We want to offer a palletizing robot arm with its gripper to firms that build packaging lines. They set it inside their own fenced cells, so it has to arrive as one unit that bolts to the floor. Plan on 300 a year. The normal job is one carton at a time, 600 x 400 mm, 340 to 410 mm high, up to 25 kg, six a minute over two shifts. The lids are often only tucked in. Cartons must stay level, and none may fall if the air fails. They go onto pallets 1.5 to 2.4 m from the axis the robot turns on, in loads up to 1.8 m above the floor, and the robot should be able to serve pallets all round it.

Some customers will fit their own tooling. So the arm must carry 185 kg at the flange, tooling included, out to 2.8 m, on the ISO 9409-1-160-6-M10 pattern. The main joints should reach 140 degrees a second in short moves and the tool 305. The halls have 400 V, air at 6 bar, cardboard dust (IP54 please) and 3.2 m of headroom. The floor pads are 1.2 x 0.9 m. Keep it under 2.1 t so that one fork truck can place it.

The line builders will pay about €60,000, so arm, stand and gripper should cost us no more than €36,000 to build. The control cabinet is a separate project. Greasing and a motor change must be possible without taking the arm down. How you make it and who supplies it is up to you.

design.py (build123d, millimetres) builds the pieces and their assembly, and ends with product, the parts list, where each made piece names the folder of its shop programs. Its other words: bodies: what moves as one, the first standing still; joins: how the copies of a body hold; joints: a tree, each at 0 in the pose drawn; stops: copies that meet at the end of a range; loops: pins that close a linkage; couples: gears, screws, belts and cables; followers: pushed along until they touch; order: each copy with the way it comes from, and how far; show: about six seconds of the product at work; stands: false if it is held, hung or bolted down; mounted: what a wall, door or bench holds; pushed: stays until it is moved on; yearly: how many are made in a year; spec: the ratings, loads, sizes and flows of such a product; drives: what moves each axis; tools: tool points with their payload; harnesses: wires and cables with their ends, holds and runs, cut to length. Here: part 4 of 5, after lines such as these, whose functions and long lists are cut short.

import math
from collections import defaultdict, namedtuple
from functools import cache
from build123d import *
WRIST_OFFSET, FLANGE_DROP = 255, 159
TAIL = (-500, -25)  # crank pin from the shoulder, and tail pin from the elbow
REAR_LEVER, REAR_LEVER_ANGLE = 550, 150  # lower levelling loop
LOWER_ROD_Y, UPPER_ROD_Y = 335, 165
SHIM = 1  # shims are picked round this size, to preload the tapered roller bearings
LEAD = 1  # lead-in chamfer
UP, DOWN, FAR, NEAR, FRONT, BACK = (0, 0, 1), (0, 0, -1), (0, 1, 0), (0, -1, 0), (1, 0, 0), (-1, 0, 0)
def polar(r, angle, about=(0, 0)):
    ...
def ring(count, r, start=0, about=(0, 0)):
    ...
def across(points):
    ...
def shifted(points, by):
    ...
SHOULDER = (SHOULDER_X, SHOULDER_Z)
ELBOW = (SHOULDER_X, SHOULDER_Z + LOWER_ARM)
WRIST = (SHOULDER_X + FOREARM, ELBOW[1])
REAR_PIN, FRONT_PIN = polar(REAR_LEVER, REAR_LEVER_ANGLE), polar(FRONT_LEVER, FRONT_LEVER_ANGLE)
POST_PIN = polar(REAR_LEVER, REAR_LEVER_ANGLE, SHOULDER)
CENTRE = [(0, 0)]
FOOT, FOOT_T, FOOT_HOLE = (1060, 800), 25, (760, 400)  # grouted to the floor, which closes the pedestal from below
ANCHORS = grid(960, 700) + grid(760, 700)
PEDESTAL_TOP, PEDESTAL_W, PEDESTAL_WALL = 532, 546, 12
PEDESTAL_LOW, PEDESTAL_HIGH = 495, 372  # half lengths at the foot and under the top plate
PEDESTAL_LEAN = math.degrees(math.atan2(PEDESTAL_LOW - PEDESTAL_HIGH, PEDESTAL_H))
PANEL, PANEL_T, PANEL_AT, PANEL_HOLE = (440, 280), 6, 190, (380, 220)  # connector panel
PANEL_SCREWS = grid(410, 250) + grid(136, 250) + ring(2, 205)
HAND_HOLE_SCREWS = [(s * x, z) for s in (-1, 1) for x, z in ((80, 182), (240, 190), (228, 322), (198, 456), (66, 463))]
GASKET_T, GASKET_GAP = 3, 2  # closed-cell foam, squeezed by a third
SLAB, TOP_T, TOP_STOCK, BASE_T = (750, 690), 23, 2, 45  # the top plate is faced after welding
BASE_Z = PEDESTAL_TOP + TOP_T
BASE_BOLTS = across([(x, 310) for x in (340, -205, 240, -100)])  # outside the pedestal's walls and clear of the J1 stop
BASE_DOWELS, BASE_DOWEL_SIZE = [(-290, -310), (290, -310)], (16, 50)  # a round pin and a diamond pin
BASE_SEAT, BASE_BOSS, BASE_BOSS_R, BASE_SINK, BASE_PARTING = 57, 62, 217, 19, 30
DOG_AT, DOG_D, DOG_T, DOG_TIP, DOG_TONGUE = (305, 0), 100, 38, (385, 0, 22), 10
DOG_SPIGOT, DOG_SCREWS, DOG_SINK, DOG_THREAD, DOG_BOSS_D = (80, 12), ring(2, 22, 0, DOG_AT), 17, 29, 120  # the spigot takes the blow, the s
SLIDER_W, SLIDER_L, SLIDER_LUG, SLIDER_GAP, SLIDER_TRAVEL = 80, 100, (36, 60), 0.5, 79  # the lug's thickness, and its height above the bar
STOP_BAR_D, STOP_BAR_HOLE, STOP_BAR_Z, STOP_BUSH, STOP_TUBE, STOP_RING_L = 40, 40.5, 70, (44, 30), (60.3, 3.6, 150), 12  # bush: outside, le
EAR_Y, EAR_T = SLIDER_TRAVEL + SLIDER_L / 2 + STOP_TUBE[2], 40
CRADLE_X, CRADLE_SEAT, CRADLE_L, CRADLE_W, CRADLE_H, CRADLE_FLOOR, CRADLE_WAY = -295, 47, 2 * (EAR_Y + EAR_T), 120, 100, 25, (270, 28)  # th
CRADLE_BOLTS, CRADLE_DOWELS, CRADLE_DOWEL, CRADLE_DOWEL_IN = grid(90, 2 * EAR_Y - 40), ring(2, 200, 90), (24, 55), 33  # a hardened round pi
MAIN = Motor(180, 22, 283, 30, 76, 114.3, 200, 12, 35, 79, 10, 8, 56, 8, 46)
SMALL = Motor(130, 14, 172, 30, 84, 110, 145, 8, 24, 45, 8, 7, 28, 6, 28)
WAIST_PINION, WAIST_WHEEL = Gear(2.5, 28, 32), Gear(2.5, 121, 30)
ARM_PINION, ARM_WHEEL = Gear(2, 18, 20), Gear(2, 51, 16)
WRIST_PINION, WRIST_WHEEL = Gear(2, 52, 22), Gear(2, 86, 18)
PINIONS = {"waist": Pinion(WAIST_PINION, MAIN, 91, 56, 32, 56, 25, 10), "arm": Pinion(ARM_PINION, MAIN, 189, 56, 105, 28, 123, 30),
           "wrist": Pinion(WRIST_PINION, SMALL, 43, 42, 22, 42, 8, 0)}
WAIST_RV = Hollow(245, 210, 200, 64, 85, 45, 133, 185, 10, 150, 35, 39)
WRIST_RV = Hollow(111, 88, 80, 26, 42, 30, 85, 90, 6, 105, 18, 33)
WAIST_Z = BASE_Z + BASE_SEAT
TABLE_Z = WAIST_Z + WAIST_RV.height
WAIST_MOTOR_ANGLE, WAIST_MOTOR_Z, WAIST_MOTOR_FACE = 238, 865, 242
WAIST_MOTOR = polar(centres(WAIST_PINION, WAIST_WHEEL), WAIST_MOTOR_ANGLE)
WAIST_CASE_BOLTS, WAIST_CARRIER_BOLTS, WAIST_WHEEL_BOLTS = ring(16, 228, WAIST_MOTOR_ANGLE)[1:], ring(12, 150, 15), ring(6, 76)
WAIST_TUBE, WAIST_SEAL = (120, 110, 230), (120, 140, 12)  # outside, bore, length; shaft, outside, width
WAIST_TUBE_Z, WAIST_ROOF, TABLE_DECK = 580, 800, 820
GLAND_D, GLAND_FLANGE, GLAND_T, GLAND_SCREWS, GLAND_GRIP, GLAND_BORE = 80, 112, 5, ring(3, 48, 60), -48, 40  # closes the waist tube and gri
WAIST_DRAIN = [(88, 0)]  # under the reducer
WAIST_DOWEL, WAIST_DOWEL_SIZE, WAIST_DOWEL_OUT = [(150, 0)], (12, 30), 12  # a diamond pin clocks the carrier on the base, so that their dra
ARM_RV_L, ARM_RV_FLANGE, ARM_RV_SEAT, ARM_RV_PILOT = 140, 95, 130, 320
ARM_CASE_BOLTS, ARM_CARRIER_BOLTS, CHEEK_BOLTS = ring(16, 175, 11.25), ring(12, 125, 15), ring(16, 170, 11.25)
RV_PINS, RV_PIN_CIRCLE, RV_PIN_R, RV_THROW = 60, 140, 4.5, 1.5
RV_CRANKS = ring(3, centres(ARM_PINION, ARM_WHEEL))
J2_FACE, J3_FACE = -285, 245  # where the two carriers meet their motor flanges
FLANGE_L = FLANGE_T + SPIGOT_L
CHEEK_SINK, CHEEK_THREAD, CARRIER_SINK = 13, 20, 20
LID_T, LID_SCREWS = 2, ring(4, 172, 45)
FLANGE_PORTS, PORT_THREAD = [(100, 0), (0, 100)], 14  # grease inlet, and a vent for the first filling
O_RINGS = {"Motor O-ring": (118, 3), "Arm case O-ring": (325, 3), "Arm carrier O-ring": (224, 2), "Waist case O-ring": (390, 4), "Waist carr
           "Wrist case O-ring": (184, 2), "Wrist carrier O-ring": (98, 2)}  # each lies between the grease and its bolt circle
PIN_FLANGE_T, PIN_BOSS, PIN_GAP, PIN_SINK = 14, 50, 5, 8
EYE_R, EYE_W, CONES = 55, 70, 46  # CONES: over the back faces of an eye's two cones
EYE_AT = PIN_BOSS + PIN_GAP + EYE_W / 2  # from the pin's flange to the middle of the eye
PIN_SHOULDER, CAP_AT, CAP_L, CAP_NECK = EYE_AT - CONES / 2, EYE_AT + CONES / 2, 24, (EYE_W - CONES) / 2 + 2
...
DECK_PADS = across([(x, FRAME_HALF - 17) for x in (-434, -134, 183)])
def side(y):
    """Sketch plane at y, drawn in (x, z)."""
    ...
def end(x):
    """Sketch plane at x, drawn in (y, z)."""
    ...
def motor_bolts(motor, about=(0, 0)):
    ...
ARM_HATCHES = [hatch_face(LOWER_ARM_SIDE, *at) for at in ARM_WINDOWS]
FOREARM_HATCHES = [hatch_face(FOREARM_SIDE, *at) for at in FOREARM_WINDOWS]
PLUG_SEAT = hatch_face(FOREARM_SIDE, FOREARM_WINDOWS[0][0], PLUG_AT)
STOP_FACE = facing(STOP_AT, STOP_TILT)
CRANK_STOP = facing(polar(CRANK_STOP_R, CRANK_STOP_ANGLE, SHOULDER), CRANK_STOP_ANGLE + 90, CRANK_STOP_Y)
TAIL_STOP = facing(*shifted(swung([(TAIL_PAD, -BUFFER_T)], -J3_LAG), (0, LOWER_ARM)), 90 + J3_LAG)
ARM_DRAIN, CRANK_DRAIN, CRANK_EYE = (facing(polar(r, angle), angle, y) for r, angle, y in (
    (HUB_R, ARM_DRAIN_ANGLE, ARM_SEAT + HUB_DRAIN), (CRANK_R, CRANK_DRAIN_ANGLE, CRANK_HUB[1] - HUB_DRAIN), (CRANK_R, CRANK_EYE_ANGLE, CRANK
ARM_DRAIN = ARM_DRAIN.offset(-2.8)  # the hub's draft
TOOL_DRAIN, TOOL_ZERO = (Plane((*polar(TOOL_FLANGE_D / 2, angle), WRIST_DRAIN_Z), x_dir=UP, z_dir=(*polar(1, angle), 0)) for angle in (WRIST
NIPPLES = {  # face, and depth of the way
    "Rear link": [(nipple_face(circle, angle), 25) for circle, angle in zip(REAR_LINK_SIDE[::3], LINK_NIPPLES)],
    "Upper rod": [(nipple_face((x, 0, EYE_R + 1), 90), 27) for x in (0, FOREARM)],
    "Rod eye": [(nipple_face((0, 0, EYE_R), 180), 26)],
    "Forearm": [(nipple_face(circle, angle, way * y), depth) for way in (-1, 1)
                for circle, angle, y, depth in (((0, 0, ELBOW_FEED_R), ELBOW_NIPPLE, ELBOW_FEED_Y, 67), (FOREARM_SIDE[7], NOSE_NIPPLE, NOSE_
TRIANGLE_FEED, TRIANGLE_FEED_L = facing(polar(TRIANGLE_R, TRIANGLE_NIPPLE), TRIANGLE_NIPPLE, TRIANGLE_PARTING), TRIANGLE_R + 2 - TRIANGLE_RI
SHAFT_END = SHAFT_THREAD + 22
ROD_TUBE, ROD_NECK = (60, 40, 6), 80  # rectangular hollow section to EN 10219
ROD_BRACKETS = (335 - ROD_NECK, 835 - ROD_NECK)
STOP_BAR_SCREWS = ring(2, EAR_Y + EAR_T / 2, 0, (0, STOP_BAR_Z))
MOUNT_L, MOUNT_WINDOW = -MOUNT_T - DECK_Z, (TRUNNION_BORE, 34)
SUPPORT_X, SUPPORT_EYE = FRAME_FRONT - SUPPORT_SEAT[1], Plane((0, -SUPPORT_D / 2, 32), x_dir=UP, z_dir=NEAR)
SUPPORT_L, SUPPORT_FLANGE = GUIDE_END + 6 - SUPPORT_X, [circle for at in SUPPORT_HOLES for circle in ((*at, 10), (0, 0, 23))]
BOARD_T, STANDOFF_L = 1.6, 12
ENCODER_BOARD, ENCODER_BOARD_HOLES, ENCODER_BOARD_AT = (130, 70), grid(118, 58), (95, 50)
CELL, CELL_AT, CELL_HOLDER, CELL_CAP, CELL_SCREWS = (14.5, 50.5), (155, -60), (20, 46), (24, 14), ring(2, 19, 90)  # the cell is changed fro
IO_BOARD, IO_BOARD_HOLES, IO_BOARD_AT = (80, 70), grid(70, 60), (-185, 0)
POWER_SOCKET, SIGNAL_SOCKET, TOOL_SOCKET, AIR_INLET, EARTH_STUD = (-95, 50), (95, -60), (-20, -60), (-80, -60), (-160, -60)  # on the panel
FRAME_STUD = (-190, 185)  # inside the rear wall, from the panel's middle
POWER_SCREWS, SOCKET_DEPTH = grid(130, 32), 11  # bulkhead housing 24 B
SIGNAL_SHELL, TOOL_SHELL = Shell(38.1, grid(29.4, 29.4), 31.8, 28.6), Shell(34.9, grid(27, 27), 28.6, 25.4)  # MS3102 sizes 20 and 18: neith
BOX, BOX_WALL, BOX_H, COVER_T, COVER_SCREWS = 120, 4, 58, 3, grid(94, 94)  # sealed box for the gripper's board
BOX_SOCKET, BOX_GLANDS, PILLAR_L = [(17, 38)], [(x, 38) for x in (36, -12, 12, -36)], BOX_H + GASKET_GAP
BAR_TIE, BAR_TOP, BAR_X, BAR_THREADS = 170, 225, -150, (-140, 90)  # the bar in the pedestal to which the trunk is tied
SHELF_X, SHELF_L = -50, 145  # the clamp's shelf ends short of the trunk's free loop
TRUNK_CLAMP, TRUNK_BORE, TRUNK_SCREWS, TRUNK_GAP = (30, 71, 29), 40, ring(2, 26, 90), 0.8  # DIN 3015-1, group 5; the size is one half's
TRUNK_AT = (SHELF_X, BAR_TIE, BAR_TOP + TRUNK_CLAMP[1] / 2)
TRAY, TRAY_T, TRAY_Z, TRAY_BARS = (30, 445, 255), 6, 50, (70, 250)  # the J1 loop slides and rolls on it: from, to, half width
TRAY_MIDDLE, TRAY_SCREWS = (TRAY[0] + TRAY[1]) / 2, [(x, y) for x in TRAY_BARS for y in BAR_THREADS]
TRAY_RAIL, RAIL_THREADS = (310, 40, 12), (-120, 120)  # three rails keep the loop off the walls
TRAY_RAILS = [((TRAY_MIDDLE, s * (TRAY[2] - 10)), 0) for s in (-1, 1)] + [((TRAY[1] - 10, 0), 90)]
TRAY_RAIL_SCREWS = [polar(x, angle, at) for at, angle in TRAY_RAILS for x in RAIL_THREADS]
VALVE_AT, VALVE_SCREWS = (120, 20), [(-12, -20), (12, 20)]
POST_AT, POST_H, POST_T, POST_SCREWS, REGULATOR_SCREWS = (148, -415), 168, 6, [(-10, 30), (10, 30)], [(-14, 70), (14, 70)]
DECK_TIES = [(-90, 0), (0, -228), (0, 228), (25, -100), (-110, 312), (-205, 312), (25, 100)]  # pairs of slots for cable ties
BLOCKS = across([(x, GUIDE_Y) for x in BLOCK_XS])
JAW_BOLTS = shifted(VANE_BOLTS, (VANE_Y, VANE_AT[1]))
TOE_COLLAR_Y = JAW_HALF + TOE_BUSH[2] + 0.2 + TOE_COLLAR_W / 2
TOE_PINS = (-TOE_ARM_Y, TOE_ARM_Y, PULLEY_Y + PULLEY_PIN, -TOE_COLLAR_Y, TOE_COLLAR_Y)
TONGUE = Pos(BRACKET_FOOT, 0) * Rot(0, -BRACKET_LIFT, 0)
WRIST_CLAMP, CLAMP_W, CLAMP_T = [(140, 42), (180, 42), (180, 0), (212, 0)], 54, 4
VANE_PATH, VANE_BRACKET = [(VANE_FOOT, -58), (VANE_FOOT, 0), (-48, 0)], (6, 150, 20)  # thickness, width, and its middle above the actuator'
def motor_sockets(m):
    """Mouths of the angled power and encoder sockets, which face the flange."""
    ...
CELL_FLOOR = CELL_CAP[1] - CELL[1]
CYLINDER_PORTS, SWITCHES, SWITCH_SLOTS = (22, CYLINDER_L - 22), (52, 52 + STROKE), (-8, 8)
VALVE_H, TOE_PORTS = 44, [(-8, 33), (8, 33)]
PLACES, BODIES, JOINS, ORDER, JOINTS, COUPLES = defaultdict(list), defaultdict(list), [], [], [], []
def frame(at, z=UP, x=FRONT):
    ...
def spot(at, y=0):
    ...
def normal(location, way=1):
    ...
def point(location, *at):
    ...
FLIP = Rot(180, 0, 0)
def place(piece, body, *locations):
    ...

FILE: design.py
def put(steps, names, way=UP, travel=100):
    """A straight way in, or a path of several moves in place of travel."""
    steps.append({"put": names, "path": travel} if isinstance(travel, list) else {"put": names, "from": way, "travel": travel})


def fit(steps, piece, body, location, way=UP, travel=100, **joins):
    """Places one copy, puts it in, and lists its joins; returns its name."""
    [name] = place(piece, body, location)
    put(steps, [name], way, travel)
    JOINS.extend([name, other, how] for how, others in joins.items() for other in others)
    return name


def fasten(steps, piece, body, location, points, travel=80):
    """Copies at points of a face, each put in along that face's normal."""
    names = place(piece, body, *(location * Pos(*p) for p in points))
    put(steps, names, normal(location), travel)
    return names


def fasten_under(steps, piece, body, location, points, travel=80):
    return fasten(steps, piece, body, location * FLIP, [(x, -y) for x, y in points], travel)


def bring(steps, name, group, way, travel):
    steps += [{"group": name, "steps": group}, {"put": ["@" + name], "from": way, "travel": travel}]


def hinge(name, on, moves, at, axis=FAR, **more):
    JOINTS.append({"name": name, "type": "hinge", "on": on, "moves": moves, "at": at, "axis": axis, **more})


def sunk(o_ring):
    """How far an O-ring's middle lies under the face that has its groove."""
    return 0.4 * O_RINGS[o_ring][1]


def mesh_angle(pinion, wheel, toward):
    """How far a pinion is turned to mesh with an unturned wheel that lies toward that angle."""
    return toward + ((toward + 180) * wheel.teeth - 180) / pinion.teeth


def add_motor(axis, size, kind, body, at, turn, screw, end_screw):
    m, rotor, spun, bench, out = {"Main": MAIN, "Wrist": SMALL}[size], axis + " rotor", at * Rot(0, 0, turn), [], normal(at, -1)
    put(bench, [n for part in ("housing", "stator", "front bearing", "rear bearing", "brake", "encoder") for n in place(f"{size} motor {part}", body, at)] + place(f"{size} motor rotor", rotor, spun))
    fit(bench, "Motor O-ring", body, at * Pos(0, 0, sunk("Motor O-ring")), out)
    fit(bench, f"{size} key", rotor, spun, tuple(spun.x_axis.direction), 20)
    tip = spun * Pos(0, 0, -m.shaft_l - PINIONS[kind].floor)
    pinion = fit(bench, kind.capitalize() + " pinion", rotor, tip, out)
    fasten_under(bench, end_screw, rotor, tip * Pos(0, 0, PINIONS[kind].sink), CENTRE, 150)
    bring(ORDER, axis + " motor", bench, normal(at), 230)
    fasten(ORDER, screw, body, at * Pos(0, 0, m.flange), motor_bolts(m), m.length + 60)
    hinge(rotor, body, rotor, point(at, 0, 0, 0), tuple(abs(v) for v in normal(at)))
    return pinion


def add_hollow_reducer(steps, axis, kind, rv, at, case_body, carrier_body, bolts, size, screw, ratio):
    """A hollow reducer with its centre gear, put in from below."""
    bench, gear_body = [], axis + " centre gear"
    case, carrier, sleeve = place(kind + " reducer case", case_body, at) + place(kind + " reducer carrier", carrier_body, at) + place(kind + " reducer input", gear_body, at)
    put(bench, [case, carrier, sleeve])
    gear = fit(bench, kind + " centre gear", gear_body, at * Pos(0, 0, rv.top))
    fasten(bench, screw, gear_body, at * Pos(0, 0, rv.top + {"Waist": WAIST_WHEEL, "Wrist": WRIST_WHEEL}[kind].width - size - 1), bolts)
    fit(bench, kind + " case O-ring", case_body, at * Pos(0, 0, rv.height - sunk(kind + " case O-ring")))
    fit(bench, kind + " carrier O-ring", carrier_body, at * Pos(0, 0, sunk(kind + " carrier O-ring")), DOWN)
    bring(steps, axis + " reducer", bench, DOWN, 120)
    hinge(gear_body, case_body, gear_body, point(at, 0, 0, 0), UP)
    COUPLES.append({"follows": gear_body, "drive": axis, "ratio": ratio, "between": [sleeve, carrier], "unit": True})
    return gear


def arm_bench(axis, link, body, at, drain):
    """The steps that bolt a reducer to its link."""
    bench, out = [], normal(at, -1)
    fit(bench, link, body, Pos(spot(SHOULDER)))
    fasten(bench, "Outlet plug", body, Pos(spot(SHOULDER)) * Location(drain), CENTRE)
    fit(bench, "Arm case O-ring", body, at * Pos(0, 0, ARM_RV_SEAT - sunk("Arm case O-ring")), out, 130)
    unit, cranks = place("Arm reducer case", body, at) + place("Arm reducer carrier", "turntable", at), []
    for k, centre in enumerate(RV_CRANKS, 1):
        cranks += place("Arm reducer eccentric", f"{axis} eccentric {k}", at * Pos(*centre))
        hinge(f"{axis} eccentric {k}", "turntable", f"{axis} eccentric {k}", point(at, *centre, 0))
        COUPLES.append({"follows": f"{axis} eccentric {k}", "drive": axis, "ratio": RV_PINS, "between": [cranks[-1], unit[0]], "unit": True})
    for letter, way in (("A", 1), ("B", -1)):
        unit += place("Arm reducer disc " + letter, f"{axis} disc {letter}", at)
        hinge(f"{axis} disc {letter}", f"{axis} eccentric 1", f"{axis} disc {letter}", point(at, RV_CRANKS[0][0] + way * RV_THROW, 0, 0))
        COUPLES.append({"follows": f"{axis} disc {letter}", "drive": f"{axis} eccentric 1", "ratio": -1, "between": [unit[-1], cranks[0]], "unit": True})
    put(bench, unit + cranks, out, 130)
    fasten_under(bench, "Screw M12x55", body, at * Pos(0, 0, ARM_RV_FLANGE), ARM_CASE_BOLTS, 130)
    return bench


def add_arm_motor(axis, at):
    """The motor flange ties a reducer to its cheek; the motor follows from outside."""
    out = normal(at, -1)
    fit(ORDER, "Arm carrier O-ring", "turntable", at * Pos(0, 0, sunk("Arm carrier O-ring")), out)
    fit(ORDER, "Motor flange", "turntable", at, out)
    face = at * Pos(0, 0, -FLANGE_L)
    fasten_under(ORDER, "Screw M16x65", "turntable", face * Pos(0, 0, CARRIER_SINK), ARM_CARRIER_BOLTS, 100)
    fasten_under(ORDER, "Screw M12x30", "turntable", face * Pos(0, 0, CHEEK_SINK), CHEEK_BOLTS)
    fasten_under(ORDER, "Grease nipple", "turntable", face, FLANGE_PORTS[:1])
    fasten_under(ORDER, "Drain plug", "turntable", face, FLANGE_PORTS[1:])
    fit(ORDER, "Shoulder cover", "turntable", face * Pos(0, 0, -LID_T), out)
    fasten_under(ORDER, "Cover screw", "turntable", face * Pos(0, 0, -LID_T), LID_SCREWS)
    motor = frame(face.position, out, DOWN)
    toward = math.degrees(math.atan2(*reversed(point(motor.inverse() * at, *RV_CRANKS[0], 0)[:2])))
    pinion = add_motor(axis, "Main", "arm", "turntable", motor, toward + mesh_angle(ARM_PINION, ARM_WHEEL, 0), "Screw M12x40", "Screw M8x110")
    COUPLES.append({"follows": axis + " rotor", "drive": f"{axis} eccentric 1", "ratio": -ARM_WHEEL.teeth / ARM_PINION.teeth, "between": [pinion, *BODIES[f"{axis} eccentric 1"]]})
    return motor


def add_bearing(steps, size, housing, outer_body, inner_body, mouth, deep):
    """A tapered roller bearing and its seal; mouth is the bore's face, with its normal pointing in."""
    [cup], [cone] = place(size + " bearing cup", outer_body, mouth * Pos(0, 0, deep)), place(size + " bearing cone", inner_body, mouth * Pos(0, 0, deep))
    put(steps, [cup, cone], normal(mouth, -1), 60)
    JOINS.append([cup, housing, "press"])
    fit(steps, size + " seal", outer_body, mouth * Pos(0, 0, LEAD + SEALS[size + " seal"][2]) * FLIP, normal(mouth, -1), 30, press=[housing])


def add_eye(steps, eye, outer_body, inner_body, pin, size="Pin"):
    for mouth in (pin * Pos(0, 0, EYE_AT - EYE_W / 2), pin * Pos(0, 0, EYE_AT + EYE_W / 2) * FLIP):
        add_bearing(steps, size, eye, outer_body, inner_body, mouth, (EYE_W - CONES) / 2)


def add_nipples(steps, piece, body):
    for face, _ in NIPPLES[piece]:
        for at in PLACES[piece]:
            fasten(steps, "Pivot nipple", body, at * Location(face), CENTRE, 20)


def add_pin(body, at, cap="Pin cap", length=CAP_L, screw="Cap screw", steps=ORDER):
    p, piece, shim = (LINK_PIN, "Link pin", "Pin shim") if cap == "Pin cap" else (DRIVE_PIN, "Drive pin", "Drive pin shim")
    fit(steps, piece, body, at, normal(at, -1), p.length + 2)
    fasten_under(steps, "Pin screw", body, at * Pos(0, 0, PIN_SINK - PIN_FLANGE_T), p.screws, 40)
    bench = []
    fit(bench, cap, body, at * Pos(0, 0, CAP_AT))
    fit(bench, shim, body, at * Pos(0, 0, p.length), normal(at, -1), length)
    bring(steps, f"{body} pin end {len(PLACES[piece])}", bench, normal(at), length + 10)
    fasten(steps, screw, body, at * Pos(0, 0, CAP_AT + length), CENTRE, 90)


def add_trunnion(piece, body, face):
    at, bench = face * Pos(0, 0, -SHIM), []
    fit(ORDER, "Trunnion shim", body, at, normal(at, -1), 20)
    if piece == "Trunnion":
        fit(ORDER, piece, body, at, normal(at, -1), TRUNNION_L + 10)
    else:
        shaft = fit(bench, piece, body, at)
        for mouth in (at * Pos(0, 0, TRUNNION_L), at * Pos(0, 0, -SHAFT_END) * FLIP):
            fit(bench, "Cable bush", body, mouth, normal(mouth), 30, press=[shaft])
        bring(ORDER, "elbow shaft", bench, normal(at, -1), TRUNNION_L + 10)
    fasten_under(ORDER, "Screw M10x25", body, at * Pos(0, 0, TRUNNION_SINK - TRUNNION_T), TRUNNION_SCREWS, 40)
    if piece == "Trunnion":
        fit(ORDER, "Pivot cap", body, at, normal(at, -1))
        fasten_under(ORDER, "Pivot cap screw", body, at * Pos(0, 0, -TRUNNION_T - PIVOT_CAP_T), CENTRE)


def add_bracket(body, at, y, angle):
    location = frame(spot(at, y), FAR, spot(polar(1, angle)))
    name = fit(ORDER, "Cable bracket", body, location, FAR)
    fasten(ORDER, "Screw M6x12", body, location * Pos(0, 0, BRACKET_T), BRACKET_HOLES, 20)
    return name, location


hinge("J1", "pedestal", "turntable", (0, 0, TABLE_Z), UP, range=[-180, 180])
hinge("J2", "turntable", "lower arm", spot(SHOULDER, J2_FACE), range=J2_RANGE, after={"J3": J2_RANGE[1] - J3_LAG})
hinge("J3", "turntable", "crank", spot(SHOULDER, J3_FACE), range=J3_RANGE, after={"J2": J3_RANGE[1] - J3_LEAD})

# pedestal: MAG fillet welds
foot = fit(ORDER, "Foot plate", "pedestal", Pos())
walls = [fit(ORDER, "Side wall", "pedestal", frame((0, y, FOOT_T), NEAR), weld=[foot]) for y in (PEDESTAL_WALL - PEDESTAL_W / 2, PEDESTAL_W / 2)]
CABLE_BARS, TRUNK = [frame((x, 0, z - PEDESTAL_WALL), UP, FAR) for xs, z in (([BAR_X], BAR_TOP), (TRAY_BARS, TRAY_Z)) for x in xs], frame(TRUNK_AT, FAR)
bars = [fit(ORDER, "Cable bar", "pedestal", at, UP, 500, weld=walls) for at in CABLE_BARS]
shelf = fit(ORDER, "Clamp shelf", "pedestal", Pos(SHELF_X, PEDESTAL_W / 2 - PEDESTAL_WALL, BAR_TOP - PEDESTAL_WALL), UP, 500, weld=walls[1:])
fit(ORDER, "Clamp post", "pedestal", TRUNK * Pos(0, 0, -TRUNK_CLAMP[2] - PEDESTAL_WALL), weld=[shelf])
END_WALL = Pos(PEDESTAL_LOW, 0, FOOT_T + PEDESTAL_WALL * math.sin(math.radians(PEDESTAL_LEAN))) * Rot(0, -PEDESTAL_LEAN, 0) * frame((-PEDESTAL_WALL, 0, 0), FRONT, FAR)
ends = [fit(ORDER, name, "pedestal", Rot(0, 0, turn) * END_WALL, UP, 600, weld=[foot, *walls]) for name, turn in (("Front wall", 0), ("Rear wall", 180))]
top = fit(ORDER, "Top plate", "pedestal", Pos(0, 0, PEDESTAL_TOP), weld=walls + ends)
anchors = fasten(ORDER, "Anchor bolt", "pedestal", Pos(0, 0, FOOT_T), ANCHORS)
for dowel, at in zip(("Base dowel", "Diamond pin"), BASE_DOWELS):
    fit(ORDER, dowel, "pedestal", Pos(*at, PEDESTAL_TOP), press=[top])
bench = []
fit(bench, "Cable tray", "pedestal", Pos(0, 0, TRAY_Z))
for at, angle in TRAY_RAILS:
    fit(bench, "Tray rail", "pedestal", Pos(*at, TRAY_Z + TRAY_T) * Rot(0, 0, angle) * Location(side(TRAY_RAIL[2] / 2)))
fasten_under(bench, "Tray screw", "pedestal", Pos(0, 0, TRAY_Z), TRAY_RAIL_SCREWS)
ORDER += [{"group": "cable tray", "steps": bench}, {"put": ["@cable tray"], "path": [[-50, 0, 0], [0, 0, 249], [50 - TRAY_MIDDLE, 0, 0], [0, -700, 0]]}]
fasten(ORDER, "Tray screw", "pedestal", Pos(0, 0, TRAY_Z + TRAY_T), TRAY_SCREWS, 550)
trunk_clamp = fit(ORDER, "Trunk clamp", "pedestal", TRUNK * FLIP, FAR, 200)

# base and J1 stop
CRADLE_FOOT, stop, stop_tubes, stop_rings = Pos(CRADLE_X, 0, BASE_Z + CRADLE_SEAT), [], [], []
CRADLE, STOP_BAR = CRADLE_FOOT * frame((0, 0, 0), FRONT, FAR), CRADLE_FOOT * frame((0, 0, STOP_BAR_Z), NEAR)
fit(stop, "Stop cradle", "pedestal", CRADLE)
for k, along in enumerate((STOP_BAR, STOP_BAR * FLIP), 1):
    jig, at = [], along * Pos(0, 0, EAR_Y - STOP_TUBE[2])
    stop_tubes.append(fit(jig, "Stop tube", "pedestal", at))
    stop_rings += [fit(jig, "Stop ring", "pedestal", at * Pos(0, 0, z), normal(at, way), 30, press=stop_tubes[-1:]) for z, way in ((0, -1), (STOP_TUBE[2] - STOP_RING_L, 1))]
    bring(stop, f"stop tube {k}", jig, UP, 100)
jig = []
slider = fit(jig, "Stop slider", "stop slider", CRADLE * Pos(0, STOP_BAR_Z))
for along in (STOP_BAR, STOP_BAR * FLIP):
    fit(jig, "Stop bush", "stop slider", along * Pos(0, 0, SLIDER_L / 2 - LEAD - STOP_BUSH[1]), normal(along), 40, press=[slider])
bring(stop, "stop slider", jig, UP, 100)
fit(stop, "Stop bar", "pedestal", STOP_BAR, FAR, CRADLE_L + 10, press=stop_rings)
fasten_under(stop, "Screw M12x70", "pedestal", CRADLE * Pos(0, 0, -CRADLE_W / 2), STOP_BAR_SCREWS)
JOINTS.append({"name": "J1 stop", "type": "slide", "on": "pedestal", "moves": "stop slider", "at": point(STOP_BAR, 0, 0, 0), "axis": FAR, "range": [-SLIDER_TRAVEL, SLIDER_TRAVEL]})
jig = []
base = fit(jig, "Base", "pedestal", Pos(0, 0, BASE_Z))
fit(jig, "Waist cable tube", "pedestal", Pos(0, 0, WAIST_TUBE_Z), press=[base])
fit(jig, "Waist dowel", "pedestal", Pos(*WAIST_DOWEL[0], WAIST_Z + WAIST_DOWEL_OUT - WAIST_DOWEL_SIZE[1]), press=[base])
for dowel, at in zip(("Stop dowel", "Stop diamond pin"), CRADLE_DOWELS):
    fit(jig, dowel, "pedestal", CRADLE_FOOT * frame((*at, -CRADLE_DOWEL_IN), UP, FAR), press=[base])
bring(jig, "J1 stop", stop, UP, 100)
fasten(jig, "Screw M16x65", "pedestal", CRADLE_FOOT * Pos(0, 0, CRADLE_FLOOR), CRADLE_BOLTS, 120)

# waist: it is built upside down on the bench, base and all, and swung by hand to reach the base's screws
bench = []
table = fit(bench, "Turntable", "turntable", Pos())

fit(bench, "Waist seal", "turntable", Pos(0, 0, WAIST_ROOF + WAIST_SEAL[2]) * FLIP, DOWN, press=[table])
wheel = add_hollow_reducer(bench, "J1", "Waist", WAIST_RV, Pos(0, 0, WAIST_Z), "turntable", "pedestal", WAIST_WHEEL_BOLTS, 8, "Screw M8x35", -WAIST_RV.ratio)
fasten_under(bench, "Screw M12x55", "turntable", Pos(0, 0, TABLE_Z - WAIST_RV.grip), WAIST_CASE_BOLTS, 160)
fit(bench, "Waist guard", "turntable", Pos(0, 0, DISC_UNDER - GUARD_T), DOWN, 160)
fasten_under(bench, "Screw M6x12", "turntable", Pos(0, 0, DISC_UNDER - GUARD_T), GUARD_SCREWS)
dog = fit(bench, "Waist dog", "turntable", Pos(0, 0, TABLE_Z), DOWN, 140)
fasten_under(bench, "Screw M16x55", "turntable", Pos(0, 0, TABLE_Z - DOG_T + DOG_SINK), DOG_SCREWS)
bring(bench, "base", jig, DOWN, 250)
fasten_under(bench, "Screw M16x65", "pedestal", Pos(0, 0, BASE_Z + CARRIER_SINK), WAIST_CARRIER_BOLTS)
fasten_under(bench, "Drain plug", "pedestal", Pos(0, 0, BASE_Z), WAIST_DRAIN)
fasten(bench, "Buffer", "turntable", Location(STOP_FACE), [(y, 0) for y in STOP_YS])
fasten(bench, "Buffer", "turntable", Location(CRANK_STOP), CENTRE)
fasten(bench, "Buffer", "turntable", Pos(0, 0, CROSS_WALL_TOP), WALL_BUFFERS)
bring(ORDER, "turntable", bench, UP, 250)
fasten(ORDER, "Screw M20x50", "pedestal", Pos(0, 0, BASE_Z + BASE_T - BASE_SINK), BASE_BOLTS)
fasten(ORDER, "Grease nipple", "turntable", Location(side(WAIST_NIPPLE_Y)), [WAIST_NIPPLE])
gland = fit(ORDER, "Waist gland", "turntable", Pos(0, 0, TABLE_DECK))
fasten(ORDER, "Screw M6x12", "turntable", Pos(0, 0, TABLE_DECK + GLAND_T), GLAND_SCREWS)

# shoulder: rear link, crank and lower arm are joined on the bench and hoisted between the cheeks
[CRANK_PIN], [TAIL_PIN, TOP_PIN, TRIANGLE_PIN], [LEVER_PIN] = shifted([TAIL], SHOULDER), shifted([TAIL, REAR_PIN, FRONT_PIN], ELBOW), shifted([FRONT_PIN], WRIST)
J3_REDUCER, J2_REDUCER = frame(spot(SHOULDER, J3_FACE), NEAR, BACK), frame(spot(SHOULDER, J2_FACE), FAR)
jig, CENTRE_AT = arm_bench("J3", "Crank", "crank", J3_REDUCER, CRANK_DRAIN), frame(spot(SHOULDER, STUB[0]), FAR)
put(jig, place("Centre bearing inner ring", "crank", CENTRE_AT) + place("Centre bearing outer ring", "lower arm", CENTRE_AT), NEAR)
JOINS.append(["Centre bearing inner ring-1", "Crank-1", "press"])
bench, drive_pins = [], [frame(spot(at, EYE_AT), NEAR) for at in (CRANK_PIN, TAIL_PIN)]
link = fit(bench, "Rear link", "rear link", Pos(spot(CRANK_PIN)))
for body, pin in zip(("crank", "forearm"), drive_pins):
    add_eye(bench, link, "rear link", body, pin, "Drive pin")
add_nipples(bench, "Rear link", "rear link")
bring(jig, "rear link", bench, BACK, 200)
add_pin("crank", drive_pins[0], "Crank pin sleeve", CRANK_SLEEVE_L, steps=jig)
hinge("crank pin", "crank", "rear link", spot(CRANK_PIN))
bench = arm_bench("J2", "Lower arm", "lower arm", J2_REDUCER, ARM_DRAIN)
fasten(bench, "Buffer", "lower arm", Pos(spot(SHOULDER)) * Location(TAIL_STOP), TAIL_BUFFERS)
bench += [{"group": "crank", "steps": jig}, {"put": ["@crank"], "from": FAR, "travel": 400}]
bring(ORDER, "shoulder", bench, UP, 600)
J3_MOTOR, J2_MOTOR = add_arm_motor("J3", J3_REDUCER), add_arm_motor("J2", J2_REDUCER)
fasten(ORDER, "Buffer", "lower arm", Pos(spot(SHOULDER)) * Location(end(ARM_BUFFER_X)), ARM_BUFFERS)

# elbow
bench = []
forearm = fit(bench, "Forearm", "forearm", Pos(spot(ELBOW)))
SIDES = ((-1, FAR), (1, NEAR))
for at, half, body in ((ELBOW, ELBOW_HALF, "lower arm"), (WRIST, WRIST_HALF, "wrist")):
    for s, inward in SIDES:
        fit(bench, "Inner pivot seal", "forearm", frame(spot(at, s * (half - BIG_SEAT - INNER_SEAL_ROOM)), (0, s, 0)), (0, s, 0), 60, press=[forearm])
        add_bearing(bench, "Pivot", forearm, "forearm", body, frame(spot(at, s * half), inward), SEAL_ROOM)
add_nipples(bench, "Forearm", "forearm")
jig, PLUGS = [], Pos(spot(ELBOW)) * Location(PLUG_SEAT)
BULKHEAD = PLUGS * Location(end(PLUG_PATH[0][0] - CLAMP_T / 2))
fit(jig, "Plug bracket", "forearm", PLUGS)
for name, coupler in COUPLERS.items():
    fasten(jig, name + " coupler", "forearm", BULKHEAD, [coupler.at])
    fasten_under(jig, name + " coupler nut", "forearm", BULKHEAD * Pos(0, 0, -CLAMP_T / 2), [coupler.at])
bench += [{"group": "plug bracket", "steps": jig}, {"put": ["@plug bracket"], "path": [list(PLUG_SEAT.x_dir * 100), list(normal(PLUGS, 180))]}]
fasten(bench, "Bracket screw", "forearm", PLUGS * Pos(0, 0, PLUG_HEADS), PLUG_SCREWS)
bring(ORDER, "forearm", bench, UP, 300)
add_trunnion("Trunnion", "lower arm", frame(spot(ELBOW, -ELBOW_FORK), FAR))
add_trunnion("Elbow shaft", "lower arm", frame(spot(ELBOW, ELBOW_FORK), NEAR))
add_pin("forearm", drive_pins[1], "Pin sleeve", TAIL_SLEEVE_L, "Sleeve screw")
hinge("elbow", "lower arm", "forearm", spot(ELBOW))

bench = []
triangle = fit(bench, "Elbow triangle", "triangle", Pos(spot(ELBOW)))
fasten(bench, "Grease nipple", "triangle", Pos(spot(ELBOW)) * Location(TRIANGLE_FEED), CENTRE)
for y, inward in zip(TRIANGLE_HUB, (FAR, NEAR)):
    add_bearing(bench, "Pivot", triangle, "triangle", "lower arm", frame(spot(ELBOW, y), inward), SEAL_ROOM)
jig, upper_pins = [], [frame(spot(TRIANGLE_PIN, FRONT_BOSS), NEAR), frame(spot(LEVER_PIN, LEVER_BOSS), FAR)]
rod = fit(jig, "Upper rod", "upper rod", Pos(spot(TRIANGLE_PIN, UPPER_ROD_Y)))
for body, pin in zip(("triangle", "wrist"), upper_pins):
    add_eye(jig, rod, "upper rod", body, pin)
add_nipples(jig, "Upper rod", "upper rod")
bring(bench, "upper rod", jig, NEAR, 100)
add_pin("triangle", upper_pins[0], steps=bench)
bring(ORDER, "triangle", bench, FAR, 120)
fit(ORDER, "Seal spacer", "lower arm", frame(spot(ELBOW, TRIANGLE_HUB[1] - SEAL_ROOM + SPACER_T), NEAR), FAR)
fit(ORDER, "Lock nut", "lower arm", frame(spot(ELBOW, TRIANGLE_HUB[1] - SEAL_ROOM + SPACER_T), FAR), FAR)
hinge("triangle pivot", "lower arm", "triangle", spot(ELBOW, TRIANGLE_PARTING))

# waist motor
J1_MOTOR = frame((*WAIST_MOTOR, WAIST_MOTOR_Z), UP, BACK)
pinion = add_motor("J1", "Main", "waist", "turntable", J1_MOTOR, mesh_angle(WAIST_PINION, WAIST_WHEEL, WAIST_MOTOR_ANGLE - 180) - 180, "Screw M12x40", "Screw M8x35")
COUPLES.append({"follows": "J1 rotor", "drive": "J1 centre gear", "ratio": -WAIST_WHEEL.teeth / WAIST_PINION.teeth, "between": [pinion, wheel]})

# wrist
WRIST_AT = Pos(spot(WRIST))
TOOL = WRIST_AT * Pos(WRIST_OFFSET, 0, -FLANGE_DROP)
housing = fit(ORDER, "Wrist housing", "wrist", WRIST_AT, FRONT, 200)
for s, inward in SIDES:
    add_trunnion("Trunnion", "wrist", frame(spot(WRIST, s * WRIST_FORK), inward))
hinge("wrist pivot", "forearm", "wrist", spot(WRIST))
hinge("J4", "wrist", "gripper", point(TOOL, 0, 0, 0), UP, range=[-360, 360])
fit(ORDER, "Wrist seal", "wrist", WRIST_AT * Pos(*J4, WRIST_ROOF + WRIST_SEAL[2]) * FLIP, DOWN, press=[housing])
wheel = add_hollow_reducer(ORDER, "J4", "Wrist", WRIST_RV, WRIST_AT * Pos(*J4, WRIST_RV_Z), "wrist", "gripper", WRIST_WHEEL_BOLTS, 6, "Screw M6x20", WRIST_RV.ratio)
fasten_under(ORDER, "Screw M8x35", "wrist", WRIST_AT * Pos(*J4, WRIST_SEAT - WRIST_RV.grip), WRIST_CASE_BOLTS, 110)
bench = []
flange = fit(bench, "Tool flange", "gripper", TOOL)
fit(bench, "Wrist cable tube", "gripper", TOOL * Pos(0, 0, TOOL_FLANGE_T - WRIST_TUBE_IN), press=[flange])
fit(bench, "Tool diamond pin", "gripper", TOOL * Pos(*CARRIER_DOWEL[0], TOOL_FLANGE_T - TOOL_DOWEL_IN) * Rot(0, 0, CARRIER_DOWEL_ANGLE), press=[flange])
fasten(bench, "Outlet plug", "gripper", TOOL * Location(TOOL_DRAIN), CENTRE)
bring(ORDER, "tool flange", bench, DOWN, 170)
fasten_under(ORDER, "Screw M10x30", "gripper", TOOL * Pos(0, 0, TOOL_SINK), WRIST_CARRIER_BOLTS)
fasten(ORDER, "Grease nipple", "wrist", WRIST_AT * Location(side(WRIST_NIPPLE_Y)), [WRIST_NIPPLE])
fit(ORDER, "Wrist clamp", "wrist", WRIST_AT * Pos(0, 0, WRIST_DECK))
fasten(ORDER, "Screw M6x12", "wrist", WRIST_AT * Pos(0, 0, WRIST_DECK + CLAMP_T), WRIST_BRACKET)
UNION = WRIST_AT * Pos(*J4, WRIST_DECK)
put(ORDER, place("Rotary union stator", "wrist", UNION) + place("Rotary union rotor", "gripper", UNION))
fasten(ORDER, "Screw M4x16", "wrist", UNION * Pos(0, 0, UNION_FLANGE[1]), UNION_SCREWS)
J4_MOTOR = WRIST_AT * Pos(*WRIST_MOTOR, WRIST_MOTOR_Z)
pinion = add_motor("J4", "Wrist", "wrist", "wrist", J4_MOTOR, mesh_angle(WRIST_PINION, WRIST_WHEEL, 90), "Screw M8x30", "Screw M6x20")
COUPLES.append({"follows": "J4 rotor", "drive": "J4 centre gear", "ratio": -WRIST_WHEEL.teeth / WRIST_PINION.teeth, "between": [pinion, wheel]})

# levelling rods
bench, pins = [], [frame(spot(at, POST_BOSS), FAR) for at in (POST_PIN, TOP_PIN)]
tube = fit(bench, "Rod tube", "lower rod", Pos(spot(POST_PIN, LOWER_ROD_Y)) * Pos(0, 0, ROD_NECK))
eyes = [fit(bench, "Rod eye", "lower rod", frame(spot(at, LOWER_ROD_Y), FAR, inward), outward, weld=[tube]) for at, inward, outward in ((POST_PIN, UP, DOWN), (TOP_PIN, DOWN, UP))]  # MAG fillet welds
for eye, body, pin in zip(eyes, ("turntable", "triangle"), pins):
    add_eye(bench, eye, "lower rod", body, pin)
add_nipples(bench, "Rod eye", "lower rod")
bring(ORDER, "lower rod", bench, FAR, 100)
add_pin("turntable", pins[0])
add_pin("triangle", pins[1])
hinge("post pin", "turntable", "lower rod", spot(POST_PIN, LOWER_ROD_Y))

add_pin("wrist", upper_pins[1])
hinge("triangle pin", "triangle", "upper rod", spot(TRIANGLE_PIN, UPPER_ROD_Y))

ROD_FACE = LOWER_ROD_Y + ROD_TUBE[1] / 2
BRACKETS = [add_bracket("turntable", POST_BRACKET, FAR_SEAT, POST_BRACKET_ANGLE),
            *(add_bracket("lower rod", (POST_PIN[0], POST_PIN[1] + ROD_NECK + z), ROD_FACE, angle) for z, angle in zip(ROD_BRACKETS, (270, 90))),
            add_bracket("triangle", *shifted([TRIANGLE_BRACKET], ELBOW), TRIANGLE_HUB[1], REAR_LEVER_ANGLE)]


# gripper: TIG fillet welds
def along_x(x, y=0, z=0):
    """A frame on the gripper whose normal points forward, for plates drawn in (y, z)."""
    return TOOL * frame((x, y, z), FRONT, FAR)


def along_y(y):
    """A frame on the gripper for a plate drawn in (x, z), with its middle at y."""
    return TOOL * frame((0, y + PLATE / 2, 0), NEAR)


bench = []
deck = fit(bench, "Deck", "gripper", TOOL * Pos(0, 0, FRAME_TOP))
for y in (-REST_Y, REST_Y):
    xs = [REST_FROM + k * (REST_L + DECK_T) for k in range(3)]
    hangers = [fit(bench, "Hanger", "gripper", along_x(x - DECK_T, y), DOWN, weld=[deck]) for x in xs]
    for k in range(2):
        fit(bench, "Rest bar", "gripper", along_x(xs[k], y, REST_Z), DOWN, weld=hangers[k:k + 2])
rails = [fit(bench, "Cross rail", "gripper", along_y(y), DOWN, weld=[deck]) for y in RAIL_YS]
for name, x in (("Front beam", CYLINDER_X), ("Rear beam", FRAME_BACK)):
    fit(bench, name, "gripper", along_x(x), DOWN, weld=[deck, *rails[1:3]])
tube = fit(bench, "Mount tube", "gripper", TOOL * Pos(0, 0, DECK_Z), weld=[deck])
mount, GUSSET_EYES = fit(bench, "Mount flange", "gripper", TOOL, weld=[tube]), []
for name, gusset in GUSSETS.items():
    for at in (TOOL * Rot(0, 0, s * gusset.angle) * frame((0, PLATE / 2, DECK_Z), NEAR) for s in (-1, 1)):
        fit(bench, name, "gripper", at, travel=[list(at.x_axis.direction * 45), [0, 0, 200]], weld=[deck, tube, mount])
        GUSSET_EYES.append(at * Pos(*gusset.eye, PLATE / 2))
for at in DECK_PADS:
    fit(bench, "Deck pad", "gripper", TOOL * Pos(*at, DECK_Z), weld=[deck])
fit(bench, "Fender", "gripper", along_y(RAIL_YS[1]), FRONT, weld=[deck, rails[1]])
VALVE, POST, IO = (TOOL * Pos(*at, DECK_Z) for at in (VALVE_AT, POST_AT, IO_BOARD_AT))
fit(bench, "Board box", "gripper", IO, weld=[deck])  # welded tight all round
fit(bench, "Tool dowel", "gripper", TOOL * Pos(*TOOL_DOWEL[0], -TOOL_DOWEL_IN), press=[mount])
fit(bench, "Cable bush", "gripper", TOOL * frame((-MOUNT_TUBE[0] / 2, 0, DECK_Z + MOUNT_WINDOW[1]), BACK, FAR), BACK, [[-25, 0, 0], [0, -35, 70], [-60, 0, 0]], press=[tube])
for at in GUSSET_EYES:
    fit(bench, "Grommet", "gripper", at, normal(at), 20)
fasten_under(bench, "Pad", "gripper", along_x(REST_FROM - DECK_T), [(-REST_Y, PAD_Z), (REST_Y, PAD_Z)], 20)
CYLINDER = TOOL * frame((CYLINDER_X, 0, CYLINDER_Z), BACK, FAR)
put(bench, place("Cylinder barrel", "gripper", CYLINDER) + place("Cylinder rod", "jaw", CYLINDER * Pos(0, 0, ROD_OUT)), travel=[[-10, 0, 0], [0, 0, -120]])
for y, z in zip(SWITCH_SLOTS, SWITCHES):
    fit(bench, "End switch", "gripper", CYLINDER * Pos(0, y, z), FAR, [[0, 30, 0], [0, 0, -100]], clamp=["Cylinder barrel-1"])
fasten(bench, "Screw M8x20", "gripper", along_x(FRAME_FRONT, 0, CYLINDER_Z), CYLINDER_BOLTS)
fit(bench, "Rod nut", "jaw", along_x(COUPLING_X, 0, CYLINDER_Z), travel=[[-100, 0, 0], [0, 0, -200]])
fit(bench, "Rod coupling", "jaw", along_x(COUPLING_X, 0, CYLINDER_Z) * FLIP, travel=[[-100, 0, 0], [0, 0, -200]])

jig = []
carriage = fit(jig, "Carriage", "jaw", TOOL * Pos(0, 0, CARRIAGE_Z - DECK_T))
jaw = fit(jig, "Moving jaw", "jaw", along_x(JAW_FACE - PLATE), DOWN, weld=[carriage])
ribs = [fit(jig, "Jaw rib", "jaw", along_y(y), DOWN, 400, weld=[carriage, jaw]) for y in RIB_YS]
fit(jig, "Rod lug", "jaw", along_x(LUG_X - DECK_T), weld=[carriage])
fasten(jig, "Guide block", "jaw", TOOL * Pos(0, 0, CARRIAGE_Z), BLOCKS)
for x, out in zip(BLOCK_XS, (-200, 200)):
    fasten_under(jig, "Screw M8x25", "jaw", TOOL * Pos(x, 0, CARRIAGE_Z - DECK_T), across(shifted(BLOCK_BOLTS, (0, GUIDE_Y))), [[0, 0, -40], [out, 0, 0]])
TOE, VANE = TOOL * frame(spot(TOE_HINGE), FAR), TOOL * frame(spot(VANE_AT, VANE_Y), FAR)
for rib, y, way in zip(ribs, RIB_YS, (-1, 1, -1, 1)):
    fit(jig, "Toe bush", "jaw", TOOL * frame(spot(TOE_HINGE, y + way * PLATE / 2), (0, way, 0)), (0, way, 0), [[0, 20 * way, 0], [-60, 0, 0]], press=[rib])
unit = []
fit(unit, "Toe bracket", "jaw", TOOL * Pos(spot(VANE_AT, VANE_Y)))
put(unit, place("Toe actuator body", "jaw", VANE) + place("Toe actuator shaft", "toe vane", VANE), FAR)
fasten_under(unit, "Screw M6x16", "jaw", VANE * Pos(0, 0, -VANE_BRACKET[0]), VANE_SCREWS)
driver = fit(unit, "Actuator pulley", "toe vane", VANE * Pos(0, 0, PULLEY_Y - VANE_Y), NEAR)
fit(unit, "Toe pin", "toe vane", along_x(VANE_AT[0] - TOE_HUB_D / 2, TOE_PINS[2], VANE_AT[1]), BACK, press=[driver])
bring(jig, "toe drive", unit, BACK, 200)
fasten(jig, "Jaw screw", "jaw", along_x(JAW_FACE), JAW_BOLTS)
fasten_under(jig, "Jaw nut", "jaw", along_x(JAW_FACE - PLATE - VANE_BRACKET[0]), JAW_BOLTS, 150)
unit = []
toe = fit(unit, "Toe plate", "toe", TOOL * Pos(0, 0, TOE_Z - FIXED_T))
hubs = [fit(unit, "Toe arm", "toe", TOOL * frame((0, y + TOE_ARM_T / 2, 0), NEAR), weld=[toe]) for y in TOE_PINS[:2]]
bring(jig, "toe", unit, DOWN, 150)
hubs.append(fit(jig, "Toe pulley", "toe", TOE * Pos(0, 0, PULLEY_Y), BACK))
jig.append({"put": place("Toe belt", "jaw", TOE * Pos(0, 0, PULLEY_Y + 2)), "in_place": "threaded"})
fit(jig, "Jaw rod", "toe", TOE, FAR, 600)
hubs += [fit(jig, "Toe collar", "toe", at * Pos(0, 0, TOE_COLLAR_Y), normal(at)) for at in (TOE * FLIP, TOE)]
for hub, y in zip(hubs, TOE_PINS):
    fit(jig, "Toe pin", "toe", along_x(TOE_HINGE[0] - TOE_HUB_D / 2, y, TOE_HINGE[1]), BACK, press=[hub])
hinge("toe", "jaw", "toe", point(TOE, 0, 0, 0), range=[0, TOE_SWING])
hinge("toe vane", "jaw", "toe vane", point(VANE, 0, 0, 0))
COUPLES.append({"follows": "toe vane", "drive": "toe", "between": [driver, hubs[2]], "belt": "Toe belt-1"})
bench += [{"group": "jaw", "steps": jig}, {"put": ["@jaw"], "path": [[-60, 0, 0], [0, 0, -120]]}]
fit(bench, "Rod nut", "jaw", along_x(LUG_X - DECK_T, 0, CYLINDER_Z) * FLIP, travel=[[-100, 0, 0], [0, 0, -200]])
for y in (-GUIDE_Y, GUIDE_Y):
    fit(bench, "Guide shaft", "gripper", along_x(FRAME_BACK, y, GUIDE_Z), FRONT, 720)
    fit(bench, "Shaft support", "gripper", along_x(SUPPORT_X, y, GUIDE_Z), FRONT)
    fasten(bench, "Eye screw", "gripper", along_x(SUPPORT_X, y, GUIDE_Z) * Location(SUPPORT_EYE), CENTRE)
fasten(bench, "Screw M6x20", "gripper", along_x(SUPPORT_X + SUPPORT_T), SUPPORT_SCREWS)
fasten(bench, "Screw M8x20", "gripper", along_x(SUPPORT_X + SUPPORT_L), GUIDES)
fit(bench, "Fixed jaw", "gripper", along_x(FRAME_FRONT), DOWN)
fit(bench, "Jaw strip", "gripper", along_x(FRAME_FRONT + FIXED_T), DOWN)
fasten(bench, "Screw M6x20", "gripper", along_x(FRAME_FRONT + FIXED_T + PLATE), FIXED_SCREWS)
fit(bench, "Valve", "gripper", VALVE)
fasten(bench, "Screw M4x55", "gripper", VALVE * Pos(0, 0, VALVE_H), VALVE_SCREWS)
fit(bench, "Regulator post", "gripper", POST)
fasten(bench, "Screw M6x16", "gripper", POST * Pos(0, 0, POST_T), POST_SCREWS)
fit(bench, "Regulator", "gripper", POST, FAR)
fasten(bench, "Screw M4x16", "gripper", POST * Location(side(0)), REGULATOR_SCREWS)
fasten(bench, "Standoff", "gripper", IO, IO_BOARD_HOLES)
fit(bench, "Gripper board", "gripper", IO * Pos(0, 0, STANDOFF_L))
fasten(bench, "Screw M3x8", "gripper", IO * Pos(0, 0, STANDOFF_L + BOARD_T), IO_BOARD_HOLES)
fasten(bench, "Cover pillar", "gripper", IO, COVER_SCREWS)
BOX_NEAR, BOX_FAR = (IO * Location(side(y)) for y in (-BOX / 2, BOX / 2))
fasten(bench, "Gripper socket", "gripper", BOX_NEAR, BOX_SOCKET)
box_glands = fasten_under(bench, "Cable gland", "gripper", BOX_FAR, BOX_GLANDS)
bring(ORDER, "gripper", bench, DOWN, 60)
fasten_under(ORDER, "Screw M10x30", "gripper", TOOL * Pos(0, 0, -MOUNT_T), TOOL_BOLTS, 320)

# connector panel, drawn on its inner face
PANEL_FRAME = Rot(0, 0, 180) * END_WALL * Pos(0, PANEL_AT, PEDESTAL_WALL + GASKET_GAP)
OUTSIDE, WALL_INSIDE = PANEL_FRAME * Pos(0, 0, PANEL_T), PANEL_FRAME * Pos(0, 0, -PEDESTAL_WALL - GASKET_GAP)
[frame_stud] = fasten_under(ORDER, "Earth stud", "pedestal", WALL_INSIDE, [FRAME_STUD], [list(normal(WALL_INSIDE, -300)), [0, 400, 0]])
panel_gasket = fit(ORDER, "Panel gasket", "pedestal", PANEL_FRAME * Pos(0, 0, -GASKET_GAP), normal(OUTSIDE))
bench = []
fit(bench, "Connector panel", "pedestal", PANEL_FRAME)
fasten(bench, "Power socket", "pedestal", OUTSIDE, [POWER_SOCKET])
fasten(bench, "Screw M4x10", "pedestal", OUTSIDE * Pos(*POWER_SOCKET, 4), POWER_SCREWS)
for name, shell, at in (("Signal socket", SIGNAL_SHELL, SIGNAL_SOCKET), ("Tool socket", TOOL_SHELL, TOOL_SOCKET)):
    fasten(bench, name, "pedestal", OUTSIDE, [at])
    fasten(bench, "Screw M3x8", "pedestal", OUTSIDE * Pos(*at, 3), shell.screws)
fasten(bench, "Air inlet", "pedestal", OUTSIDE, [AIR_INLET])
fasten(bench, "Cell holder", "pedestal", OUTSIDE, [CELL_AT])
fasten(bench, "Screw M3x8", "pedestal", OUTSIDE * Pos(*CELL_AT, 3), CELL_SCREWS)
[earth_stud] = fasten_under(bench, "Earth stud", "pedestal", PANEL_FRAME, [EARTH_STUD])
INSIDE = PANEL_FRAME * Pos(*ENCODER_BOARD_AT) * FLIP
fasten(bench, "Standoff", "pedestal", INSIDE, ENCODER_BOARD_HOLES)
fit(bench, "Encoder board", "pedestal", INSIDE * Pos(0, 0, STANDOFF_L), normal(INSIDE))
fasten(bench, "Screw M3x8", "pedestal", INSIDE * Pos(0, 0, STANDOFF_L + BOARD_T), ENCODER_BOARD_HOLES)
bring(ORDER, "panel", bench, normal(OUTSIDE), 100)
fasten(ORDER, "Screw M6x16", "pedestal", OUTSIDE, PANEL_SCREWS)
fasten(ORDER, "Backup cell", "pedestal", OUTSIDE * Pos(0, 0, CELL_FLOOR), [CELL_AT])
fasten(ORDER, "Cell cap", "pedestal", OUTSIDE, [CELL_AT])

# trunk clamp and covers, once the harness is laid
fit(ORDER, "Trunk clamp", "pedestal", TRUNK, FAR, 200)
fasten(ORDER, "Screw M6x70", "pedestal", TRUNK * Pos(0, 0, TRUNK_CLAMP[2]), TRUNK_SCREWS, 200)

for turn in (0, 180):
    at = Rot(0, 0, turn) * frame((0, -PEDESTAL_W / 2 - GASKET_GAP, FOOT_T), NEAR)
    fit(ORDER, "Hatch gasket", "pedestal", at * Pos(0, 0, -GASKET_GAP), normal(at))
    fit(ORDER, "Pedestal hatch", "pedestal", at, normal(at))
    fasten(ORDER, "Screw M6x12", "pedestal", at * Pos(0, 0, GUARD_T), HAND_HOLE_SCREWS)
for body, pivot, faces in (("lower arm", SHOULDER, ARM_HATCHES), ("forearm", ELBOW, FOREARM_HATCHES)):
    for at in (Pos(spot(pivot)) * Location(face) for face in faces):
        fit(ORDER, "Arm hatch", body, at, normal(at))
        fasten(ORDER, "Cover screw", body, at * Pos(0, 0, LID_T), HATCH_SCREWS)
fit(ORDER, "Box gasket", "gripper", IO * Pos(0, 0, BOX_H), UP, 30)
fit(ORDER, "Board cover", "gripper", IO * Pos(0, 0, PILLAR_L), UP, 30)
fasten(ORDER, "Screw M4x10", "gripper", IO * Pos(0, 0, PILLAR_L + COVER_T), COVER_SCREWS, 30)
JOINTS.append({"name": "jaw", "type": "slide", "on": "gripper", "moves": "jaw", "at": point(TOOL, BLOCK_XS[0], GUIDE_Y, GUIDE_Z), "axis": FRONT, "range": [ROD_OUT - STROKE, ROD_OUT]})

# ================================================================ wiring
# The controller stands in a cabinet of its own; its stop circuit takes the power off the four drives and the brakes.
# Drives, 400 V:    power socket -> screened torsion servo cables -> U, V, W, PE of J1, J2 and J3 (28 A at stall, 72 A peak; M40 plugs) and of J4 (6.5 A, 19 A peak; M23).
# Earth:            power socket -> the four motor frames, a stud on the panel and a stud on the pedestal.
# Screens:          those of the servo cables end on the power socket's earth frame and on the motors; those of the encoders on the board, whose standoffs bond them to the panel.
# Brakes, 24 V:     power socket -> a pair in each servo cable (1.3 A and 0.7 A); the springs brake when it is off.
# Encoders, 5 V:    signal socket -> encoder board (0.6 A) -> screened pairs, on M17 plugs.
# Backup, 3.6 V:    cell in the panel -> encoder board -> the encoders' battery pins, and nothing else feeds these: their low-battery warning watches the cell.
# Gripper, 24 V:    tool socket -> slip ring on J4 -> gripper board (0.2 A, fused) -> the valves' three coils, the jaw's two end switches and the toe's switch.
# Air, 6 bar:       inlet -> rotary union on J4 -> regulator -> valves -> the two ports of the cylinder and the two of the toe's actuator.
# The arm harness is wired to the sockets before the panel goes on. It meets the wrist harness in couplers on a bracket in the forearm; the gripper unplugs at its box and regulator.
def lead_end(on, by, location, at, out, **more):
    way = (location * Pos(*out)).position - location.position
    return {"on": on, "by": by, "at": point(location, *at), "out": [round(v, 6) for v in way], **more}


def hold(location, at, along, on=None):
    way = (location * Pos(*along)).position - location.position
    return {**({"tie": on} if on else {}), "at": point(location, *at), "along": [round(v, 6) for v in way.normalized()]}


def deck_tie(k, r):
    """A tie for a bundle of radius r; a negative one lies under the deck."""
    return hold(DECK_AT, (*DECK_TIES[k], r + 0.3 if r > 0 else r - 0.3 - DECK_T), FRONT, "Deck-1")


def through(k, way=1, z=0):
    """Points that lead through a gusset's grommet."""
    return led(GUSSET_EYES[k], (0, z, -18 * way), (0, z, 18 * way))


def led(location, *points):
    return [point(location, *p) for p in points]


def sleeved(cover, *runs):
    return [{"via": run, "cover": cover} for run in runs]


def contacts(socket, points):
    return {str(k): point(OUTSIDE, *p, -SOCKET_DEPTH) for k, p in enumerate(shifted(points, socket), 1)}


def cable(kind, d, start, to, nets, amps):
    return {"kind": kind, "d": d, "from": start, "to": to,
            "cores": [[net, str(k), str(k), "drain" if net == "SCREEN" else colour, amps] for k, (net, colour) in enumerate(zip(nets.split(), COLOURS), 1)]}


def servo_cable(n, start, to, first=0):
    section, d, amps, brake = (10, 16.6, 28, 1.3) if n < 4 else (1, 9, 6.5, 0.7)
    cores = [(f"U{n}", "brown", amps), (f"V{n}", "black", amps), (f"W{n}", "grey", amps), ("PE", "green-yellow", 0), (f"BRAKE{n}", "red 0.5 mm2", brake), (f"RETURN{n}", "blue 0.5 mm2", brake), ("PE", "drain 1 mm2", 0)]
    return {"kind": f"4x{section} + 2x0.5 screened robot cable 600 V", "d": d, "from": start, "to": to, "cores": [[net, str(first + k), str(k), colour, load] for k, (net, colour, load) in enumerate(cores, 1)]}


def encoder_cable(n, start, to):
    return cable("6x0.25 screened robot cable, twisted pairs", 6.1, start, to, f"+5V GND A{n} B{n} BACKUP GND SCREEN", 0.15)


def tool_cable(start, to):
    return cable("8x0.25 robot cable", 6.3, start, to, TOOL_NETS, 0.2)


def hose(start, to):
    return {"kind": "PU hose 6x4", "d": 6, "from": start, "to": to}


def jumper(name, a, b, run, line, **holds):
    return {"name": name, "after": box_glands[-1], "ends": {"a": a, "b": b}, "holds": holds, "runs": [["a", *run, "b"]], "cables": [line]}


def box_gland(k):
    return {"by": box_glands[k], **hold(BOX_FAR, (*BOX_GLANDS[k], -7), UP)}


def forearm_tie(k):
    x, z = TIE_BARS[k]
    return hold(ELBOW_AT, (x + 30, 0, z + TIE_BAR_D / 2 + BRANCH_R), FRONT, forearm)


def coupler_ends(way):
    return {name.lower(): lead_end(f"{name} coupler-1", c.plug, BULKHEAD, (*c.at, way * c.out), (0, 0, way)) for name, c in COUPLERS.items()}


COLOURS = "white brown green yellow grey pink blue red black violet grey-pink".split()  # DIN 47100
TOOL_NETS = "+24V GND CLOSE OPEN IS_CLOSED IS_OPEN FOLD IS_FOLDED"
FLOOR, ELBOW_AT, DECK_AT = Pos(), Pos(spot(ELBOW)), TOOL * Pos(0, 0, DECK_Z)
TRUNK_R, PAIR_R, BRANCH_R, TOOL_R = 20.5, 11.5, 9, 6
# The trunk takes J1's turn as twist, under 100 degrees a metre: it lies loose in a slick braid, from its clamp down onto the acetal tray and up into the waist.
TRUNK_LOOP = [(150, 185, 185), (378, 88, 100), *((*polar(195, angle, (210, -10)), TRAY_Z + TRAY_T + TRUNK_R + 2) for angle in (-30, -85)), (10, -170, 145), (-10, -80, 315), (0, 0, 600)]

arm_ends = {"power": lead_end("Power socket-1", "screw", OUTSIDE, (*POWER_SOCKET, -SOCKET_DEPTH), DOWN, pins=contacts(POWER_SOCKET, [(10 * (k // 3) - 45, 10 * (k % 3) - 10) for k in range(30)])),  # the modules' contacts and the earth frame as one grid
            "tool": lead_end("Tool socket-1", "solder", OUTSIDE, (*TOOL_SOCKET, -SOCKET_DEPTH), DOWN, pins=contacts(TOOL_SOCKET, ring(8, 6.5) + ring(2, 2.2))),
            "inlet": lead_end("Air inlet-1", "fitting", OUTSIDE, (*AIR_INLET, -16), DOWN),
            "earth": lead_end(earth_stud, "ring M6", PANEL_FRAME, (*EARTH_STUD, 0), FAR, row=normal(PANEL_FRAME, -1)),
            "frame": lead_end(frame_stud, "ring M6", WALL_INSIDE, (*FRAME_STUD, 0), FRONT, row=normal(PANEL_FRAME, -1)),
            "b4": {"board": "Encoder board-1", "ref": "J4", "keyed": "label J4"}, **coupler_ends(1)}
arm_wires = [["PE", "power.29", "earth.1", "6 mm2 green-yellow"], ["PE", "power.30", "frame.1", "6 mm2 green-yellow"]]
arm_cables = [servo_cable(4, "power", "drive", 21), encoder_cable(4, "b4", "encoder"), tool_cable("tool", "signals"), hose("inlet", "air")]
for n, at in enumerate((J1_MOTOR, J2_MOTOR, J3_MOTOR), 1):
    name, (power, encoder), label = f"Main motor housing-{4 - n}", motor_sockets(MAIN), {"keyed": f"label J{n}"}
    arm_ends |= {f"m{n}": lead_end(name, "M40 8", at, power, DOWN, **label), f"e{n}": lead_end(name, "M17 7", at, encoder, DOWN, **label), f"b{n}": {"board": "Encoder board-1", "ref": f"J{n}", **label}}
    arm_cables += [servo_cable(n, "power", f"m{n}", 7 * n - 7), encoder_cable(n, f"b{n}", f"e{n}")]

arm_holds = {"board": hold(FLOOR, (-290, -30, 215), (1, 2, 0)), "panel": hold(CABLE_BARS[0], (BAR_TIE, 0, PEDESTAL_WALL + TRUNK_R), FAR, bars[0]), "bar": {"by": trunk_clamp, **hold(TRUNK, (0, 0, 0), FRONT)},
             "waist": {"by": gland, **hold(FLOOR, (0, 0, TABLE_DECK + GLAND_GRIP - 4), UP)},
             **{key: hold(at * TONGUE, (BRACKET_TONGUE - TIE_IN, 0, BRACKET_T + BRANCH_R), FRONT, name) for key, (name, at) in zip(("post", "rod foot", "rod head", "triangle"), BRACKETS)},
             **{f"post {n}": hold(FLOOR, (x, y, TIE_POST_TOP + PAIR_R), FAR, table) for n, (x, y) in TIE_POSTS.items()}, "bar 1": forearm_tie(0)}
arm_runs = [*([f"b{n}", 160 + 15 * n, "board"] for n in range(1, 5)), ["tool", 400, "panel"], ["inlet", 370, "panel"], ["earth", 260, [-400, 170, 230], [-365, 130, 245], "power"],
            ["frame", 310, *led(WALL_INSIDE, (-130, 185, -30), (-95, 140, -95)), "power"],
            *sleeved("ties", ["power", 339, "panel"], ["board", 285, "panel"]), ["panel", 102, "bar"], *sleeved("braid", ["bar", 1830, *led(FLOOR, *TRUNK_LOOP), "waist"]),
            *sleeved("sleeve", ["waist", 705, [-6, 45, 865], [0, 170, 870], [-5, 263, 880], [-70, 320, 895], [-125, 315, 970], "post"],
                     ["post", 545, [-90, 470, 1385], "rod foot"], ["rod foot", 720, [-86, 372, 1800], [-86, 372, 2140], "rod head"],
                     ["rod head", 575, [-70, 490, 2480], [20, 450, 2540], "triangle"],
                     ["triangle", 1000, *led(ELBOW_AT, (-170, 325, 98), (-100, 370, 58), (-35, 385, 20), (0, 315, 0), (0, 75, 0), (25, 0, 15), (130, -20, 105)), "bar 1"]),
            *(["bar 1", length, name.lower()] for name, length in zip(COUPLERS, (155, 155, 178, 208))),
            ["waist", 238, [10, 45, 872], "post 3", 620, [48, 263, 895], [130, 345, 925], [300, 350, 975], "m3"],
            ["post 3", 590, [60, 263, 885], [160, 320, 905], [320, 360, 975], "e3"],
            *sleeved("yellow sleeve", ["waist", 482, [-45, -5, 870], [-130, -25, 880], [-205, -90, 890], "m1"],
                     ["waist", 542, [-45, -20, 850], [-120, -45, 850], [-215, -85, 860], [-215, -175, 950], "e1"],
                     ["waist", 238, [10, -45, 872], "post 2", 615, [35, -280, 925], [110, -385, 965], [300, -390, 990], "m2"],
                     ["post 2", 625, [45, -280, 930], [130, -370, 975], [320, -410, 1005], "e2"])]
